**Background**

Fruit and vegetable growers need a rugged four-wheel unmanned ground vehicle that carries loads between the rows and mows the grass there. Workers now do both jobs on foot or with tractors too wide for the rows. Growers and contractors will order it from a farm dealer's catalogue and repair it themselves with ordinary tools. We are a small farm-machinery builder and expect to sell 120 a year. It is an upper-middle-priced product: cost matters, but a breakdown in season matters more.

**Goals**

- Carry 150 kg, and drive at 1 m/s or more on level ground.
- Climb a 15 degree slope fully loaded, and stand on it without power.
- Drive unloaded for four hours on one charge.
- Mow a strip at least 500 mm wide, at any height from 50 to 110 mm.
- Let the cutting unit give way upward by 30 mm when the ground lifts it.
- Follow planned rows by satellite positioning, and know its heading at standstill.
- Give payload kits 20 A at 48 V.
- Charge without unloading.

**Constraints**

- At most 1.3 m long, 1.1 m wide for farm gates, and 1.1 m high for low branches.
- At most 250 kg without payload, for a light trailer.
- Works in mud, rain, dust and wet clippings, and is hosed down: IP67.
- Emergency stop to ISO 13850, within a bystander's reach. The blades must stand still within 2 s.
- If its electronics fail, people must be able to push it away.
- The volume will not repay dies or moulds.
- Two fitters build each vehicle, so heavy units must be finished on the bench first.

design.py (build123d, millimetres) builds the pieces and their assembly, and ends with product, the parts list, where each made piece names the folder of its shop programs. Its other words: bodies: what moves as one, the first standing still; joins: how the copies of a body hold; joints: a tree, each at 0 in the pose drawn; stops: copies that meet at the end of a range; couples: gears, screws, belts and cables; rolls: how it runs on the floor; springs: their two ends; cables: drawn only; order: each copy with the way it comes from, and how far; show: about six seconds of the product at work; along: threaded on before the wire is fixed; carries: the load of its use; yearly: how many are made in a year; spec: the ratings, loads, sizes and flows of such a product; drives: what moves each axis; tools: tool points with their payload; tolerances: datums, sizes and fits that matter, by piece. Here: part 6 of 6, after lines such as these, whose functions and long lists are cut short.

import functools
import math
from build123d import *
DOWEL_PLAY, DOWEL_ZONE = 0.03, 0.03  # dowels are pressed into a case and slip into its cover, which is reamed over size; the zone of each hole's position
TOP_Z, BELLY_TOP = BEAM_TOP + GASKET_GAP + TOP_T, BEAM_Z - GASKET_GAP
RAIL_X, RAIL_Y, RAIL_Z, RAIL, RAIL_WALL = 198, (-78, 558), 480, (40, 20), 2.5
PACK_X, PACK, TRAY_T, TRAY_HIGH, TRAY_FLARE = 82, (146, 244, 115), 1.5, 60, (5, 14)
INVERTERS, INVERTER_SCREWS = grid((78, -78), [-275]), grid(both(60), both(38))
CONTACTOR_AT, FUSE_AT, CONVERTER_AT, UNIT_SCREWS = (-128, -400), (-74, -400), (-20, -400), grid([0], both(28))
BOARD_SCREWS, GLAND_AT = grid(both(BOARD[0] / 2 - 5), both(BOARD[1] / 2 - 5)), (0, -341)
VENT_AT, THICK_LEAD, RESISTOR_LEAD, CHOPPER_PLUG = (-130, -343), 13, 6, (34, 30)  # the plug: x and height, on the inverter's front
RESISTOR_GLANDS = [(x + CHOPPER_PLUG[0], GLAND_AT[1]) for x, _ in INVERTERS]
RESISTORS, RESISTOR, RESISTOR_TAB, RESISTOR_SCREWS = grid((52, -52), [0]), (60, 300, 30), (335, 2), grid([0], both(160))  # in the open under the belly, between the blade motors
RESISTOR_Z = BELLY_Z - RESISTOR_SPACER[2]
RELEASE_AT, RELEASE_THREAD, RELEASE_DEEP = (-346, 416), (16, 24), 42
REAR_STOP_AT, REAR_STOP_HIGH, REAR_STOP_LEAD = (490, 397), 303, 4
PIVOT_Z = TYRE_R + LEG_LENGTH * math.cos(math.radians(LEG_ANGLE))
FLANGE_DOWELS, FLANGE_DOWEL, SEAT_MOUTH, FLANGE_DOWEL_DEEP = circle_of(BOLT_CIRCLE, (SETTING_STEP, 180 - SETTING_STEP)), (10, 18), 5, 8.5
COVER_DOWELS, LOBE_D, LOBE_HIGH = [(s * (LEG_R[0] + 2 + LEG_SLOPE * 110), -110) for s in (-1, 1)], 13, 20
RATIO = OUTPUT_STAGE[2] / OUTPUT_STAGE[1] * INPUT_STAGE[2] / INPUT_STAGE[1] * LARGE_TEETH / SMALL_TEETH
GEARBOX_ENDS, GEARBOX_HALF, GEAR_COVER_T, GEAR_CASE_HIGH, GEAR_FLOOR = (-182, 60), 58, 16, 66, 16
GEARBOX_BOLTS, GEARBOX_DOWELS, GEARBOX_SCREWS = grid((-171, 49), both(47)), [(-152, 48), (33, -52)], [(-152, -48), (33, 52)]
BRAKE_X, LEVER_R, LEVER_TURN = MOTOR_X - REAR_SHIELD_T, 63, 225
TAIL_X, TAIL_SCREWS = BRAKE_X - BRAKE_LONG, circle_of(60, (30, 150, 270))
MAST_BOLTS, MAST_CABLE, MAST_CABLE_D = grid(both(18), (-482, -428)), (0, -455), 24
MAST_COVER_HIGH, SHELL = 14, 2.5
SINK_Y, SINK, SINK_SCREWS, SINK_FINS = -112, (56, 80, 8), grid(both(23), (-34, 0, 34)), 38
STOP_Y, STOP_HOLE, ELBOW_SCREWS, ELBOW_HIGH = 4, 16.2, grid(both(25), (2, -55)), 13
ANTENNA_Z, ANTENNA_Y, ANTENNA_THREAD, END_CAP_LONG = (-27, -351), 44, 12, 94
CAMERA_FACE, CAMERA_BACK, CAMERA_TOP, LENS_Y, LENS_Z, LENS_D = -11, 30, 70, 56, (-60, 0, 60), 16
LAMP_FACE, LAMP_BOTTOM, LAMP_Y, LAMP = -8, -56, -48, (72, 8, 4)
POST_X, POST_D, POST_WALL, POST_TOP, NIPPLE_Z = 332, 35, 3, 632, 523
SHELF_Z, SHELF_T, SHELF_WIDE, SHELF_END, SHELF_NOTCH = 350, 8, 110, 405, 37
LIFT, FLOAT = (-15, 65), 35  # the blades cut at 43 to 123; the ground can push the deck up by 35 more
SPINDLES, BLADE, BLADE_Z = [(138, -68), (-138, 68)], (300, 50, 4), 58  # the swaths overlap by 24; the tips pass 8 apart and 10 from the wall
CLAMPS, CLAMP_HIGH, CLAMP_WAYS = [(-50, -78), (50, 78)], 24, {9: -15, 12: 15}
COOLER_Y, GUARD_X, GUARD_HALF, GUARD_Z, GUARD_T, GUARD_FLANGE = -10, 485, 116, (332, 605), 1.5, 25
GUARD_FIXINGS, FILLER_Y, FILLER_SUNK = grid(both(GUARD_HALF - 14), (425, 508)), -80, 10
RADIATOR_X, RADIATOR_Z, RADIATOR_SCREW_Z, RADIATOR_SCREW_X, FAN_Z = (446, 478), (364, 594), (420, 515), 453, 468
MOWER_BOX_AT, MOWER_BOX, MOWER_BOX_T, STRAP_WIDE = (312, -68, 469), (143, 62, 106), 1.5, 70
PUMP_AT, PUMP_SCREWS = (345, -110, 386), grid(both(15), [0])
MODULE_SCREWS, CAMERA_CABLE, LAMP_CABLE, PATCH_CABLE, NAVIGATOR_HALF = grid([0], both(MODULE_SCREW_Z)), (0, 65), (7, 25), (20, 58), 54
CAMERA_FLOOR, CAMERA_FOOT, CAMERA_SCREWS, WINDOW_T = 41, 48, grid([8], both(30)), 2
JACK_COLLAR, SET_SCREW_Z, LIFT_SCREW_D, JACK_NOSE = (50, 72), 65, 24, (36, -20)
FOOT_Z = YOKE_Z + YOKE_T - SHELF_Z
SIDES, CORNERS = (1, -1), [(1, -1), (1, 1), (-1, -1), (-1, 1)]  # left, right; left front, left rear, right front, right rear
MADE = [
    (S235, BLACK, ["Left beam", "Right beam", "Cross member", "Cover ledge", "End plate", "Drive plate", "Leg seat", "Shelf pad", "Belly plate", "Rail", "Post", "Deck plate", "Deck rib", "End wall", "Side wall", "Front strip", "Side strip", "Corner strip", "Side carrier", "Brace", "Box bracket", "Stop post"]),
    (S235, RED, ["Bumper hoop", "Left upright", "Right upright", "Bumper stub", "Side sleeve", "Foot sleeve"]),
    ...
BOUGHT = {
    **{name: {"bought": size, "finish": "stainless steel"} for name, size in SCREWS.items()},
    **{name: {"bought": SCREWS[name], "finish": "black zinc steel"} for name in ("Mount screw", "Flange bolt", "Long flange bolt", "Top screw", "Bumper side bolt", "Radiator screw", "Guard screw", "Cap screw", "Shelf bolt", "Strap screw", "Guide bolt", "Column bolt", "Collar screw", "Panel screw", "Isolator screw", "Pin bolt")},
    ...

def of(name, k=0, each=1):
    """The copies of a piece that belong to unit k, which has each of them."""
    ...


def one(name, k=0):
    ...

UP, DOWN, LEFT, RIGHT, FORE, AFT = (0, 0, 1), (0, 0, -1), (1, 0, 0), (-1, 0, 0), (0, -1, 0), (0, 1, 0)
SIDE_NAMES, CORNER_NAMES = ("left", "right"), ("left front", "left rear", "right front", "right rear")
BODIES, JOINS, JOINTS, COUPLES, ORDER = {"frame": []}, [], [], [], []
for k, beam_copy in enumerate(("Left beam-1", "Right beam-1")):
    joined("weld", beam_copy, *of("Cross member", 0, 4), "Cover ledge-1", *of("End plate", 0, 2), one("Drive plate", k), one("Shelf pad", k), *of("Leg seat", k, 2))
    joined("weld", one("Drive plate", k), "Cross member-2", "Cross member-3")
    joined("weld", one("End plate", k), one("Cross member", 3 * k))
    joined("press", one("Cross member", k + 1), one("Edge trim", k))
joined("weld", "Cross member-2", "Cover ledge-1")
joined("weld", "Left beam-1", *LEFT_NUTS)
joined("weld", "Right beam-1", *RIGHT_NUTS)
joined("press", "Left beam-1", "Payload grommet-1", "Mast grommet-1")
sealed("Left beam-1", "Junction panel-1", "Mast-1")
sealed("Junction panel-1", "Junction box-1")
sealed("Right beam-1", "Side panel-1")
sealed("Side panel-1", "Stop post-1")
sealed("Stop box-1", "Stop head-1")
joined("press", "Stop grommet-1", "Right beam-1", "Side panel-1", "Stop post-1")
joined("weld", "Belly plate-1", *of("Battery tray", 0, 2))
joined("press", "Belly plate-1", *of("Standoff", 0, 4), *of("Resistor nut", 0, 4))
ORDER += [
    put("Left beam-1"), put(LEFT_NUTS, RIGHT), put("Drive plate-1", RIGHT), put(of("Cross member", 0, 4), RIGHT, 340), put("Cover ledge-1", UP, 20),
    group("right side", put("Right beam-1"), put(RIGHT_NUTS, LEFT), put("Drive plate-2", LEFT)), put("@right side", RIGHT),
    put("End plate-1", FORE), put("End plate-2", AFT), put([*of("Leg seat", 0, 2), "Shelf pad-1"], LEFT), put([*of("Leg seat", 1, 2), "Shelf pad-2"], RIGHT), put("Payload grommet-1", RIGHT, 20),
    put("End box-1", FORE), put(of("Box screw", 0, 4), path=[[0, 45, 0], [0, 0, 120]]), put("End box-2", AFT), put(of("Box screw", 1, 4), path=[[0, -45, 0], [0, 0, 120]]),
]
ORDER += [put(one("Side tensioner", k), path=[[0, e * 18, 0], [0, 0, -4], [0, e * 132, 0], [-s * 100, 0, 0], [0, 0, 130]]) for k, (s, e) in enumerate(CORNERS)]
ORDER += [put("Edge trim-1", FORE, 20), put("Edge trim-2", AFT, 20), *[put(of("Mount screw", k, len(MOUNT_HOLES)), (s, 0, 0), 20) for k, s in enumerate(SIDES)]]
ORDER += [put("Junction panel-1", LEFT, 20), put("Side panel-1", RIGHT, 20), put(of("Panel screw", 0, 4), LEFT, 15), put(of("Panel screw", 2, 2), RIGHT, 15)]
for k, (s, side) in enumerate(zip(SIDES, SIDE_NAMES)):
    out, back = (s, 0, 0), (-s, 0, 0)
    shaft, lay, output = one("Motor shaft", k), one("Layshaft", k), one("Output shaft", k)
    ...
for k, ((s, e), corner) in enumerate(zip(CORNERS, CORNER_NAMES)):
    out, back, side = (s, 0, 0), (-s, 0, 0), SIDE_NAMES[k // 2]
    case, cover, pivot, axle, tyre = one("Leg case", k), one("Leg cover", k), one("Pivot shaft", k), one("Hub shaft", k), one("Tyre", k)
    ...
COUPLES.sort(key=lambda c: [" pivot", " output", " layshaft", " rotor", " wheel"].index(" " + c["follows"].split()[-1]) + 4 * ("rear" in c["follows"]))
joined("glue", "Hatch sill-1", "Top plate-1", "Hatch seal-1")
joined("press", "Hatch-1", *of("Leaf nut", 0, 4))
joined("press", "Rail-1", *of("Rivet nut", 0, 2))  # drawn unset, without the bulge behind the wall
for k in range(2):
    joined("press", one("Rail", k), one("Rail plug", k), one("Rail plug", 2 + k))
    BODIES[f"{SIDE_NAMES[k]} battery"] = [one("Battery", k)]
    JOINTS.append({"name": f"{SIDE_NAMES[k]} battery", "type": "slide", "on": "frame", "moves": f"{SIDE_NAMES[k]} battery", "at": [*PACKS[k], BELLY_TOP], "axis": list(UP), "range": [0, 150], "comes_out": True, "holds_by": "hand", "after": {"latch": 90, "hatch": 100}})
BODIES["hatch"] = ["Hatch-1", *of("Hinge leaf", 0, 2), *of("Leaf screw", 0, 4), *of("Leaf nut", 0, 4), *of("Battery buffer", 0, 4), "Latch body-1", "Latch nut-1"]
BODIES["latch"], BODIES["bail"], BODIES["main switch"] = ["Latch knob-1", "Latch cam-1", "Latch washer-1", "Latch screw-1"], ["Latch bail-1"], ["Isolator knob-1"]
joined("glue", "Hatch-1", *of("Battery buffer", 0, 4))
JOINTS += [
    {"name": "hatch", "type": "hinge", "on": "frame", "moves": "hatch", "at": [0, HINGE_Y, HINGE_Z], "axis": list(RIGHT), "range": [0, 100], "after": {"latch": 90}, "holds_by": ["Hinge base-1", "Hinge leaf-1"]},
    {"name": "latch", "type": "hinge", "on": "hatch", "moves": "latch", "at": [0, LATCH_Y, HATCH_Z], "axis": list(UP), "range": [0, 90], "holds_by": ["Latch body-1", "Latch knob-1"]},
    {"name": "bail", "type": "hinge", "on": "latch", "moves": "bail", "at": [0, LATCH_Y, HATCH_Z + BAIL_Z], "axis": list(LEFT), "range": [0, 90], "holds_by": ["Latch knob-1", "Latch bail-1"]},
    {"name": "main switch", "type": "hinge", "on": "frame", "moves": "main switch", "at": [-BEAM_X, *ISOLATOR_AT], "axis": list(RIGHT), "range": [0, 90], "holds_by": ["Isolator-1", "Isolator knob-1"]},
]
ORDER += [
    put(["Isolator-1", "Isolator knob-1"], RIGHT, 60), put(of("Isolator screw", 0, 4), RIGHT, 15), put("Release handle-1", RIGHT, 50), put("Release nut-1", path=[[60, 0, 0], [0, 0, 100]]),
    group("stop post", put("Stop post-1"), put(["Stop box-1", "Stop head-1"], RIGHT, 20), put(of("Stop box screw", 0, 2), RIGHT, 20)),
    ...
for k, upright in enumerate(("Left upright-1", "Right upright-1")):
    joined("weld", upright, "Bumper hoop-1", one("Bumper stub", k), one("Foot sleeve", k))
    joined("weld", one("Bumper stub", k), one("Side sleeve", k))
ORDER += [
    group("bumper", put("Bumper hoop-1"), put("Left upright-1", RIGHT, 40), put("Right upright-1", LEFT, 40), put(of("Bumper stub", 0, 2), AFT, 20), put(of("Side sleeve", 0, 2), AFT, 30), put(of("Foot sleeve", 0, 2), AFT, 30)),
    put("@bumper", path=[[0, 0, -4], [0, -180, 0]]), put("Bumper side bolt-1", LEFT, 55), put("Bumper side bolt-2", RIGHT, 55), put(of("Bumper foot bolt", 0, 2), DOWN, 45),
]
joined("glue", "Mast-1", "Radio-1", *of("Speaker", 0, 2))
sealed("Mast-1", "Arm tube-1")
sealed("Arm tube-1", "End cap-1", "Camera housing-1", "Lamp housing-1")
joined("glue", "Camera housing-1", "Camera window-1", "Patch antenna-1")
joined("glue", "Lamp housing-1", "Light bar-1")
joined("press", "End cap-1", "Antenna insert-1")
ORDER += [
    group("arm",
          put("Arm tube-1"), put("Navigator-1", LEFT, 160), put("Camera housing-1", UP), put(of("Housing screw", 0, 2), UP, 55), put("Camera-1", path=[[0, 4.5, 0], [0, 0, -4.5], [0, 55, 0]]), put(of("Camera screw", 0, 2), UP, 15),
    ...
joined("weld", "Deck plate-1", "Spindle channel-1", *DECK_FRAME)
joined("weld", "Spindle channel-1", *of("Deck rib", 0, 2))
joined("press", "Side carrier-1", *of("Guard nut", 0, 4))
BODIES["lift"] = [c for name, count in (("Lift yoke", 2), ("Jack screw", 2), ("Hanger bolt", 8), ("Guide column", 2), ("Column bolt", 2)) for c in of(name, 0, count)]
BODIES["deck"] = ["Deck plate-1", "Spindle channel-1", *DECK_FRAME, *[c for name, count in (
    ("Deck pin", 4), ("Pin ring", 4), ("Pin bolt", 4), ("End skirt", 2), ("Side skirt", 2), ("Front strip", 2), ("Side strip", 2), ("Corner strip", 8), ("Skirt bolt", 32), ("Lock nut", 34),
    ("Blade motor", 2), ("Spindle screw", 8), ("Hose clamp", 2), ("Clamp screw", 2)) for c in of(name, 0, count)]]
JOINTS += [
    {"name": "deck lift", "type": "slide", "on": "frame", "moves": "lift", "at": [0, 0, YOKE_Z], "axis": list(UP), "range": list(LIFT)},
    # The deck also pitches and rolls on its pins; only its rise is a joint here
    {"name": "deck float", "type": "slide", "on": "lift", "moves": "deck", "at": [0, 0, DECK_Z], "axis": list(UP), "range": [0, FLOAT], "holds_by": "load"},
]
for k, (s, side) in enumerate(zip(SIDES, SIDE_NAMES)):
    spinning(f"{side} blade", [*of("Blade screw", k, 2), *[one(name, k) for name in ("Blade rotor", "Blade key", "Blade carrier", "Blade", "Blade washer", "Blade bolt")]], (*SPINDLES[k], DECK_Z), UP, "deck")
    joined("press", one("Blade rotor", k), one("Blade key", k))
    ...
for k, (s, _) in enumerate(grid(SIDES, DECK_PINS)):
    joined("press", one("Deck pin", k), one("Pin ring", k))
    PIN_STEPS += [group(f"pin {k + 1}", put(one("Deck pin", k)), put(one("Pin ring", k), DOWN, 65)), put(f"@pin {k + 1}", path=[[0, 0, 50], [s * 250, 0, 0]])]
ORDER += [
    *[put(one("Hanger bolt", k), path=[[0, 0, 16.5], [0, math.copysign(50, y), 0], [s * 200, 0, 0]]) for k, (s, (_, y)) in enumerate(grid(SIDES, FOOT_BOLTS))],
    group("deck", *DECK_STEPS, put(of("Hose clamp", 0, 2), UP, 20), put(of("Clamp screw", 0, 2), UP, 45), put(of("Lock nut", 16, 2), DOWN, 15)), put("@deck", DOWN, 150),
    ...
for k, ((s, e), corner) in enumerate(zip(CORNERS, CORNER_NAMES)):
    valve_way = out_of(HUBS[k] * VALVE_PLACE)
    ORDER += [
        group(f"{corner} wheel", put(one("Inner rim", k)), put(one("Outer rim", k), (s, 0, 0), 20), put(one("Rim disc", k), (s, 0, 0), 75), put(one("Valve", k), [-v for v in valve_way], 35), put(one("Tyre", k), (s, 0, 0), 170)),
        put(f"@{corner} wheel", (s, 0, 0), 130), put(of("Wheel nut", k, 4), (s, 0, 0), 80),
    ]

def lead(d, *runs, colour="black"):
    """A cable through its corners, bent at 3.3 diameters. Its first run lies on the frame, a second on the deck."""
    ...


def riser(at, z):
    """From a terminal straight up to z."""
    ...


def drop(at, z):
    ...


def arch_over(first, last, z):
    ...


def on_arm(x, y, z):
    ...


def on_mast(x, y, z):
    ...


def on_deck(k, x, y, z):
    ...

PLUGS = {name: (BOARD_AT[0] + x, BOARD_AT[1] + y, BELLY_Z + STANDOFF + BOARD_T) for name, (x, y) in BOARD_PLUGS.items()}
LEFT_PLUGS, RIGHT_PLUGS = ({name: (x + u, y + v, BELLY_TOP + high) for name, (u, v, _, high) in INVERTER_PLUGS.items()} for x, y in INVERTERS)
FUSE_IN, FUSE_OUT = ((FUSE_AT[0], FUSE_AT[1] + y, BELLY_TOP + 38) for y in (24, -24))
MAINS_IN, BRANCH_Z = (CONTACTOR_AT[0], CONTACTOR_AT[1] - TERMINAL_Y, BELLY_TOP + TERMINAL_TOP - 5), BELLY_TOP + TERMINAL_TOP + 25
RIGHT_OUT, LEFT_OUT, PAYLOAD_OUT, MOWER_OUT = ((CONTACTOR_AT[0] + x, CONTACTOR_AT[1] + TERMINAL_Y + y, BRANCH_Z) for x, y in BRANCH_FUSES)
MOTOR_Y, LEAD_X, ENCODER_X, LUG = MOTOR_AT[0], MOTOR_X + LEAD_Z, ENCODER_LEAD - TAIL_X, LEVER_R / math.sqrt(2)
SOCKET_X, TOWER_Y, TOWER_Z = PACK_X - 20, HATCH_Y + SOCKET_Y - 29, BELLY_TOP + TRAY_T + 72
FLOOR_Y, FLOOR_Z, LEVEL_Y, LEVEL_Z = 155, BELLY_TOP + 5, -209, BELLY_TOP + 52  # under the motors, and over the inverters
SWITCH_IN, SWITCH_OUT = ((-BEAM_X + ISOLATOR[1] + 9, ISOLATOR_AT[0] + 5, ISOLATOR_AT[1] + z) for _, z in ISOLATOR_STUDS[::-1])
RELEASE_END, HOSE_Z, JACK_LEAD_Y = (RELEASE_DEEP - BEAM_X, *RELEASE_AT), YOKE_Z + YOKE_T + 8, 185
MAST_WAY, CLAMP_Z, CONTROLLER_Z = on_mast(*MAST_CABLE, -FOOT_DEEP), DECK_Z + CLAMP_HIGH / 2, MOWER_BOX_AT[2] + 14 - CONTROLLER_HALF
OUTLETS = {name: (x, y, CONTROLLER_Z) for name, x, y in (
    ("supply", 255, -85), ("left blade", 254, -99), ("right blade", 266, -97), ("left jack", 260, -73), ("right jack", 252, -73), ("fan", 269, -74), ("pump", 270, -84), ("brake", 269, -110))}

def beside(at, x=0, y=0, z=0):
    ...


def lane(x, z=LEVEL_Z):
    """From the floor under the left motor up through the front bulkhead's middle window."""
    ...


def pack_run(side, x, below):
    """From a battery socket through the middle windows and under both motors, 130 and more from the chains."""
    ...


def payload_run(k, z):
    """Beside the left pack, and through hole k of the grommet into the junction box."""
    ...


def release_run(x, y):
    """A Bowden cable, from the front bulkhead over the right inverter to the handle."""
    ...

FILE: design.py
def resistor_run(k):
    """From an inverter's chopper down through its gland and back under the belly."""
    (x, y), end = RESISTOR_GLANDS[k], (RESISTORS[k][0] + 18, -RESISTOR[1] / 2, RESISTOR_Z - RESISTOR[2] / 2)
    return [(x, INVERTERS[k][1] - 46, BELLY_TOP + CHOPPER_PLUG[1]), (x, y, BELLY_TOP + CHOPPER_PLUG[1]), (x, y, 275), beside(end, y=-125), end]


def jack_run(side, z):
    return [(side * 291, JACK_LEAD_Y, z), (side * 291, JACK_LEAD_Y, SHELF_Z + 36), (side * POST_X, JACK_LEAD_Y, SHELF_Z + 36), (side * POST_X, 128, SHELF_Z + 36)]


# 48 V: two packs in parallel, each behind its own 80 A fuse and two-way switch (16 mm2 pairs) > main switch > 150 A fuse > contactor (35 mm2) > four branch fuses.
# The packs report charge, temperature and faults over CAN, and give 240 A peak. The loads take 117 A rated and, by their current limits, 204 A peak:
#   inverters 26 A and 65 A each (60 A fuses, 10 mm2); mower controller 36 A and 45 A (50 A fuse, 2 x 6 mm2, CAN and enable); payload box 25 A (30 A fuse, 4 mm2); converter 4 A.
# Charging, 25 A: inlet under the junction box > 4 mm2 with pilot core > the packs' charge ports, which are dead without the pilot. The main switch may be off.
# Braking: down 15 degrees the loaded robot returns 650 W, 13 A, to the packs. If they are full or cold, each inverter's chopper holds 58 V with its resistor, 715 W at most > 2 x 1.5 mm2 with thermal switch pair.
# 12 V, 15 A: 10 A tap fuse > converter (1.5 mm2) > control board > contactor coil, brakes and mast. 3.3 V, 0.3 A: regulator on the board.
# Traction motors, 120 A peak: inverter > 3 x 6 mm2 silicone cable with thermistor pair. Encoders, 3.3 V: six-core cable > inverter.
# The inverters ramp at 0.5 m/s2, and at 1.5 m/s2 for a stop, so that the loaded robot stays upright on 15 degrees.
# Two Bowden cables lead from their release levers to the handle in the right beam. Its switch > 2 x 0.5 mm2 feeds the stop button, so that nothing drives while the brakes are held off.
# Stop buttons: two channels, each in series through both buttons > 4 x 0.75 mm2 to the mast and 4 x 0.35 mm2 to the rear post. Either of them, or the processor, cuts ENABLE at once: the inverters stop in 0.8 s, the mower controller shuts off and the blade brake closes.
#   Either also cuts SAFE 1.2 s later, by a timer of its own without software: contactor, brakes and the inverters' torque-off inputs. ENABLE is fed from SAFE. The board reads all of these.
# Navigator, 12 V and CAN: mast harness. It feeds and reads the camera, light bar, both GNSS antennas and the radio, which drives speakers and patch antenna.
# Blade motors, 17 A and 40 A peak: mower controller > 3 x 2.5 mm2 with Hall cores. Jacks, 5 A, with their encoders and limit switches: mower controller > eight-core cables.
# Blade brake: its relays are held open by ENABLE > 8 x 1 mm2. Without it they put the resistors across both motors, which stop their 280 J in 1.5 s.
# Fan and pump, 12 V: mower controller > 2 x 0.5 mm2. Coolant: pump > left blade motor > right blade motor > radiator > pump.
CABLES = [
    # Supply
    lead(8.5, [*pack_run(1, 12, 12), (12, -275, LEVEL_Z), (12, -328, 400), (-132, -328, 400), beside(SWITCH_IN, 4.5, 29), beside(SWITCH_IN, 4.5)], colour="red"),
    lead(8.5, [*pack_run(-1, -20, 12), (-20, -275, LEVEL_Z), (-20, -318, 400), (-136, -318, 400), beside(SWITCH_IN, -4.5, 33), beside(SWITCH_IN, -4.5)], colour="red"),
    lead(11, [SWITCH_OUT, beside(SWITCH_OUT, y=58), (-105, -345, 366), beside(FUSE_IN, x=-4, y=3, z=-4)], colour="red"),
    lead(8.5, [*pack_run(1, 30, 23), (LEFT_PLUGS["minus"][0], LEVEL_Y, LEVEL_Z), beside(LEFT_PLUGS["minus"], y=5, z=-4)]),
    lead(8.5, [*pack_run(-1, -30, 23), beside(RIGHT_PLUGS["minus"], y=5, z=-4)]),
    lead(8.5, [LEFT_PLUGS["minus"], beside(LEFT_PLUGS["minus"], y=10, z=36), beside(RIGHT_PLUGS["minus"], y=10, z=36), RIGHT_PLUGS["minus"]]),
    lead(11, [*riser(FUSE_OUT, MAINS_IN[2]), beside(MAINS_IN, x=5)], colour="red"),
    lead(7, [beside(RIGHT_OUT, y=5), beside(RIGHT_OUT, y=68), *drop(RIGHT_PLUGS["plus"], BRANCH_Z)], colour="red"),
    lead(7, [beside(LEFT_OUT, y=5), beside(LEFT_OUT, y=48), *drop(LEFT_PLUGS["plus"], BRANCH_Z)], colour="red"),
    lead(3, [beside(FUSE_OUT, x=5, z=-5), beside(FUSE_OUT, x=16, z=-5), (-57, -455, 364), (-35, -455, 350), (-35, CONVERTER_AT[1] - 37, 350)], colour="red"),
    lead(3, [beside(RIGHT_PLUGS["minus"], y=-5, z=-5), (-30, -345, 381), (-30, -345, 350), (-30, CONVERTER_AT[1] + 37, 350)]),
    lead(5, arch_over((CONVERTER_AT[0] + 20, CONVERTER_AT[1] + 20, BELLY_TOP + 32), PLUGS["supply"], 386)),
    lead(4, [(CONTACTOR_AT[0] + 24, CONTACTOR_AT[1], 390), (40, CONTACTOR_AT[1], 390), *drop(PLUGS["coil"], 390)]),
    lead(4, arch_over(PLUGS["inverters"], LEFT_PLUGS["out"], 402), colour="grey"),
    lead(4, arch_over(LEFT_PLUGS["in"], RIGHT_PLUGS["out"], 412), colour="grey"),
    lead(4, [*pack_run(-1, -11, 3), (-11, -285, LEVEL_Z), (-11, -285, 408), (-80, -285, 408), *drop(RIGHT_PLUGS["in"], 408)], colour="grey"),
    lead(4, arch_over(*[(s * (SOCKET_X + 6), TOWER_Y + 4, TOWER_Z) for s in SIDES], 420), colour="grey"),
    lead(5, [beside(PAYLOAD_OUT, y=5), beside(PAYLOAD_OUT, y=28), (0, -295, BRANCH_Z), (0, -295, LEVEL_Z), *lane(0)[::-1], (0, FLOOR_Y, FLOOR_Z), (0, 205, 385), (0, TOWER_Y - 4, 444), *payload_run(0, 444)], colour="red"),
    lead(5, [*riser((PACK_X + 10, TOWER_Y, TOWER_Z), 436), *payload_run(1, 436)]),
    lead(5, [*riser((PACK_X + 17, TOWER_Y, TOWER_Z), 428), *payload_run(2, 428)], colour="red"),

    lead(5, arch_over(*[(s * (SOCKET_X + 14), TOWER_Y + 4, TOWER_Z) for s in SIDES], 429), colour="red"),
    *[lead(RESISTOR_LEAD, resistor_run(k)) for k in range(len(RESISTORS))],
    # Motors, brakes and encoders
    lead(THICK_LEAD, [(LEAD_X, MOTOR_Y - 44, PIVOT_Z), (LEAD_X, -200, PIVOT_Z), beside(LEFT_PLUGS["motor"], -9, 8, -9)], colour="orange"),
    lead(THICK_LEAD, [(-LEAD_X, -MOTOR_Y - 44, PIVOT_Z), (-LEAD_X, 30, PIVOT_Z), (-60, -30, 338), (-104, -138, 338), (-126, -205, PIVOT_Z), beside(RIGHT_PLUGS["motor"], 0, 12, -9)], colour="orange"),
    lead(4, [(TAIL_X, MOTOR_Y - 30, 429), (-112, MOTOR_Y - 30, 429), (-112, -272, 429), (60, -272, 429), *drop(PLUGS["left brake"], 429)]),
    lead(4, [(-TAIL_X, -MOTOR_Y - 30, 429), (114, -MOTOR_Y - 30, 429), (114, 65, 429), (62, 65, 429), (50, 0, FLOOR_Z), *lane(50, 396), (80, -240, 396), (80, -285, 396), (130, -285, 396), *drop(PLUGS["right brake"], 396)]),
    lead(4, [(-ENCODER_X, MOTOR_Y + 17, PIVOT_Z), (-ENCODER_X, -80, PIVOT_Z), (-135, -80, 420), (-135, -222, 420), (-30, -222, 412), (64, -222, 412), *drop(LEFT_PLUGS["encoder"], 412)], colour="grey"),
    lead(4, [(ENCODER_X, -MOTOR_Y - 17, PIVOT_Z), (ENCODER_X, 66, PIVOT_Z), (70, 66, PIVOT_Z), (62, 20, 385), (43, -45, FLOOR_Z), *lane(43, 396), (43, -222, 432), (-92, -222, 432), *drop(RIGHT_PLUGS["encoder"], 432)], colour="grey"),
    lead(5, [(BRAKE_X, MOTOR_Y + LUG, PIVOT_Z - LUG), (-43, MOTOR_Y + LUG, PIVOT_Z - LUG), (-43, -98, FLOOR_Z), *release_run(-47, 3)]),
    lead(5, [(-BRAKE_X, -MOTOR_Y - LUG, PIVOT_Z - LUG), (-37, -MOTOR_Y - LUG, PIVOT_Z - LUG), (-37, -20, 372), (-37, -90, FLOOR_Z), *release_run(-41, -3)]),
    lead(3, [beside(RELEASE_END, z=5), beside(RELEASE_END, 150, z=5), *drop(PLUGS["release"], RELEASE_AT[1] + 5)], colour="grey"),
    # Rear stop button: through the middle windows, beside the right pack and up the post
    lead(REAR_STOP_LEAD, [
        *riser(PLUGS["rear stop"], 368), (37, -328, 368), (-5.8, -328, 368), (-5.8, -300, 382), *lane(-5.8)[::-1], (-5.8, FLOOR_Y, FLOOR_Z), (-5.8, 205, 385),
        (-5.8, TOWER_Y - 4, 438), (-164, TOWER_Y - 4, 438), (-164, 430, 438), (-180, *REAR_STOP_AT),
        *[(x, REAR_STOP_AT[0], z) for x, z in ((-248, REAR_STOP_AT[1]), (-248, 460), (-237, 500), (-237, 600), (-254, 635), (-254, 658))]]),
    # Mast
    lead(7, [*riser(PLUGS["mast"], MAST_WAY[2] + 3), (170, MAST_WAY[1] - 4, MAST_WAY[2] + 3), on_mast(-4, MAST_CABLE[1] + 3, -8), on_mast(-12, -6, -8), on_arm(-12, -6, NAVIGATOR_HALF)]),
    lead(6, [*riser(PLUGS["stop"], MAST_WAY[2] - 5), (135, MAST_WAY[1] + 4, MAST_WAY[2] - 5), on_mast(4, MAST_CABLE[1] - 5, -2), on_mast(0, -80, -6), on_mast(0, -40, -24), on_mast(0, STOP_Y, -24), on_mast(0, STOP_Y, MAST_COVER_HIGH + ELBOW_HIGH - 30)]),
    lead(4, [on_arm(10, -9, NAVIGATOR_HALF), on_mast(10, -9, -33), on_mast(10, SINK_Y + 36, -33)]),
    *[lead(2, [on_mast(5 * e, SINK_Y + 12, -27), on_mast(5 * e, SINK_Y + 12, -18), on_mast(12 * e, SINK_Y, -18), on_mast(21 * e, SINK_Y - 5, -20)]) for e in (-1, 1)],
    lead(2, [on_mast(16, SINK_Y + 36, -38), on_mast(PATCH_CABLE[0], 4, -38), on_arm(PATCH_CABLE[0], 4, PATCH_CABLE[1]), on_arm(PATCH_CABLE[0], CAMERA_TOP, PATCH_CABLE[1])]),
    lead(2.5, [on_mast(0, ANTENNA_Y - 12, ANTENNA_Z[0]), on_mast(0, 18, ANTENNA_Z[0]), on_mast(10, 18, -70), on_arm(10, 18, NAVIGATOR_HALF)]),
    lead(2.5, [on_mast(0, ANTENNA_Y - 12, ANTENNA_Z[1]), on_mast(0, 12, ANTENNA_Z[1]), on_arm(0, 12, -NAVIGATOR_HALF)]),
    lead(3, [on_arm(0, 10, NAVIGATOR_HALF), on_arm(0, 10, CAMERA_CABLE[1]), on_arm(0, CAMERA_FOOT, CAMERA_CABLE[1])]),
    lead(2, [on_arm(LAMP_CABLE[0], -14, LAMP_CABLE[1]), on_arm(LAMP_CABLE[0], LAMP_Y, LAMP_CABLE[1]), on_arm(LAMP_FACE + LAMP[2] - 0.5, LAMP_Y, LAMP_CABLE[1])]),
    # Mower
    lead(THICK_LEAD, [beside(MOWER_OUT, x=5), (*GLAND_AT, BRANCH_Z), (*GLAND_AT, 255), (70, -280, 255), (140, -154, 313), *drop(OUTLETS["supply"], 313)]),
    lead(4, [*riser(PLUGS["mower"], 414), (35, -380, 414), beside((*GLAND_AT, 400), y=-6)], colour="grey"),
    lead(5, [beside(LEFT_PLUGS["minus"], y=-5, z=-4), (126, -330, LEVEL_Z), (30, -330, LEVEL_Z), beside((*GLAND_AT, LEVEL_Z), x=6)]),
    lead(9, riser(OUTLETS["left blade"], 345), [on_deck(0, 62, -80, 61), on_deck(0, 62, -120, 61), on_deck(0, 0, -120, 61), on_deck(0, 0, -58, 61)]),
    lead(9, riser(OUTLETS["right blade"], 345), [(255, -185, HOSE_Z), (215, -215, 185), (10, -215, CLAMP_Z), (10, CLAMPS[0][1] - 15, CLAMP_Z), (-85, CLAMPS[0][1] - 15, CLAMP_Z), on_deck(1, 0, -111, 61), on_deck(1, 0, -58, 61)]),
    lead(7, [*riser(OUTLETS["brake"], 394), *drop(beside(MOWER_BOX_AT, -14, 14, -21), 394)]),
    lead(6, [*riser(OUTLETS["left jack"], 322), (291, -45, 322), *jack_run(1, 322)]),
    lead(6, [*riser(OUTLETS["right jack"], 309), (291, -30, 309), (291, JACK_LEAD_Y, 309), *jack_run(-1, 309)]),
    lead(3, [*riser(OUTLETS["fan"], 332), *drop((433, -50, FAN_Z - 60), 332)]),
    lead(3, [*riser(OUTLETS["pump"], 404), (300, -100, 404), beside(PUMP_AT, -24, 10, 12)]),
    # Coolant hoses
    lead(12, riser(beside(PUMP_AT, 88, 0, -24), 345), [(310, -100, HOSE_Z), (218, -100, HOSE_Z), (218, 40, HOSE_Z), on_deck(0, 0, 108, 36), on_deck(0, 0, 58, 36)]),
    lead(12, [], [on_deck(0, 0, 58, 22), (SPINDLES[0][0], CLAMPS[1][1] + 15, CLAMP_Z), (0, CLAMPS[1][1] + 15, CLAMP_Z), (-70, 177, 157), on_deck(1, 0, 109, 22), on_deck(1, 0, 58, 22)]),
    lead(12, riser((sum(RADIATOR_X) / 2, COOLER_Y + 60, RADIATOR_Z[0] - 14), 335), [(310, 55, HOSE_Z), (200, 55, HOSE_Z), (200, 207, 171), on_deck(1, 0, 139, 36), on_deck(1, 0, 58, 36)]),
    lead(12, [*riser((sum(RADIATOR_X) / 2, COOLER_Y - 60, RADIATOR_Z[0] - 14), 302), (340, COOLER_Y - 60, 302), (281, -116, 302), (281, -116, PUMP_AT[2] - 4), beside(PUMP_AT, -24, -6, -4)]),
    lead(6, [(sum(RADIATOR_X) / 2 - 11, COOLER_Y + FILLER_Y, RADIATOR_Z[1] - 15), *drop((428, COOLER_Y + FILLER_Y, 400), RADIATOR_Z[1] - 15)]),  # overflow
]


def dowel_holes(patterns, z, play=0):
    return {"features": [{"at": [x, y, z], "d": d + play, "size": "H7", "position": DOWEL_ZONE} for d, points in patterns for x, y in points]}


LEG_DOWELS, GEAR_DOWELS = [(5, COVER_DOWELS), (FLANGE_DOWEL[0], FLANGE_DOWELS)], [(5, GEARBOX_DOWELS)]
TOLERANCES = {
    "Leg case": dowel_holes(LEG_DOWELS, 3), "Leg cover": dowel_holes(LEG_DOWELS, -3, DOWEL_PLAY),
    "Gear case": dowel_holes(GEAR_DOWELS, GEAR_CASE_HIGH - 3), "Gear cover": dowel_holes(GEAR_DOWELS, 3, DOWEL_PLAY),
}
WHEEL_SPEED = round(1450 * 6 / RATIO)
PIECES = {name: {"folder": name.lower().replace(" ", "_"), "material": material, "finish": finish} for material, finish, names in MADE for name in names}
PIECES["Chain leaf"]["flexible"] = True
product = {
    "name": "Four-wheel skid-steer farm robot with belly mower",
    "yearly": 120,
    "pieces": {**PIECES, **BOUGHT},
    "bodies": BODIES,
    "joins": JOINS,
    "joints": JOINTS,
    "couples": COUPLES,
    "drives": [
        *[{"joint": f"{side} front wheel", "by": [one("Stator", k), one("Rotor", k)], "rated": 165, "peak": 495, "speed": WHEEL_SPEED, "brake": True} for k, side in enumerate(SIDE_NAMES)],
        # Two jacks run in step and lift this together. Their screws lock themselves
        {"joint": "deck lift", "by": ["Jack-1", "Jack screw-1"], "rated": 2000, "peak": 4000, "speed": 8, "brake": True},
        # The blades' brake is the resistor brake, which acts without power.
        *[{"joint": f"{side} blade", "by": [one("Blade motor", k), one("Blade rotor", k)], "rated": 2.5, "peak": 6, "speed": 18000, "brake": True} for k, side in enumerate(SIDE_NAMES)],
    ],
    "tools": [{"on": "Rail-1", "at": [0, 120, RAIL_Z + RAIL[1]], "payload_kg": 150}],
    "carries": [{"on": of("Rail", 0, 2), "newtons": 1470}],
    "rolls": {"along": list(FORE), "wheels": [[f"{corner} wheel", one("Tyre", k)] for k, corner in enumerate(CORNER_NAMES)]},
    "stops": [
        *[{"joint": f"{side} battery", "at": 0, "between": [one("Battery", k), one("Battery tray", k)]} for k, side in enumerate(SIDE_NAMES)],
        *[{"joint": "deck float", "at": at, "between": [copy, "Lift yoke-1"]} for at, copy in ((0, "Pin ring-1"), (FLOAT, "Deck plate-1"))],
    ],
    "springs": [{"copy": one("Bellows", k), "from": ["frame", [s * POST_X, 0, SHELF_Z + JACK_NOSE[1] + 10]], "to": ["lift", [s * POST_X, 0, SHELF_Z + FOOT_Z + 12]]} for k, s in enumerate(SIDES)],
    "cables": CABLES,
    "tolerances": TOLERANCES,
    "order": ORDER,
    "show": [
        {"move": {"deck lift": LIFT[1]}, "seconds": 1},
        {"move": {"deck lift": -10, "left blade": -360, "right blade": -360}, "seconds": 1},
        {"move": {"roll": 900, "left blade": -2520, "right blade": -2520}, "seconds": 3, "steady": True},
        {"move": {"deck lift": 0}, "seconds": 1},
    ],
    "spec": {"grams": 224300, "volts": 48, "ip": 67, "run_hours": 4},
}
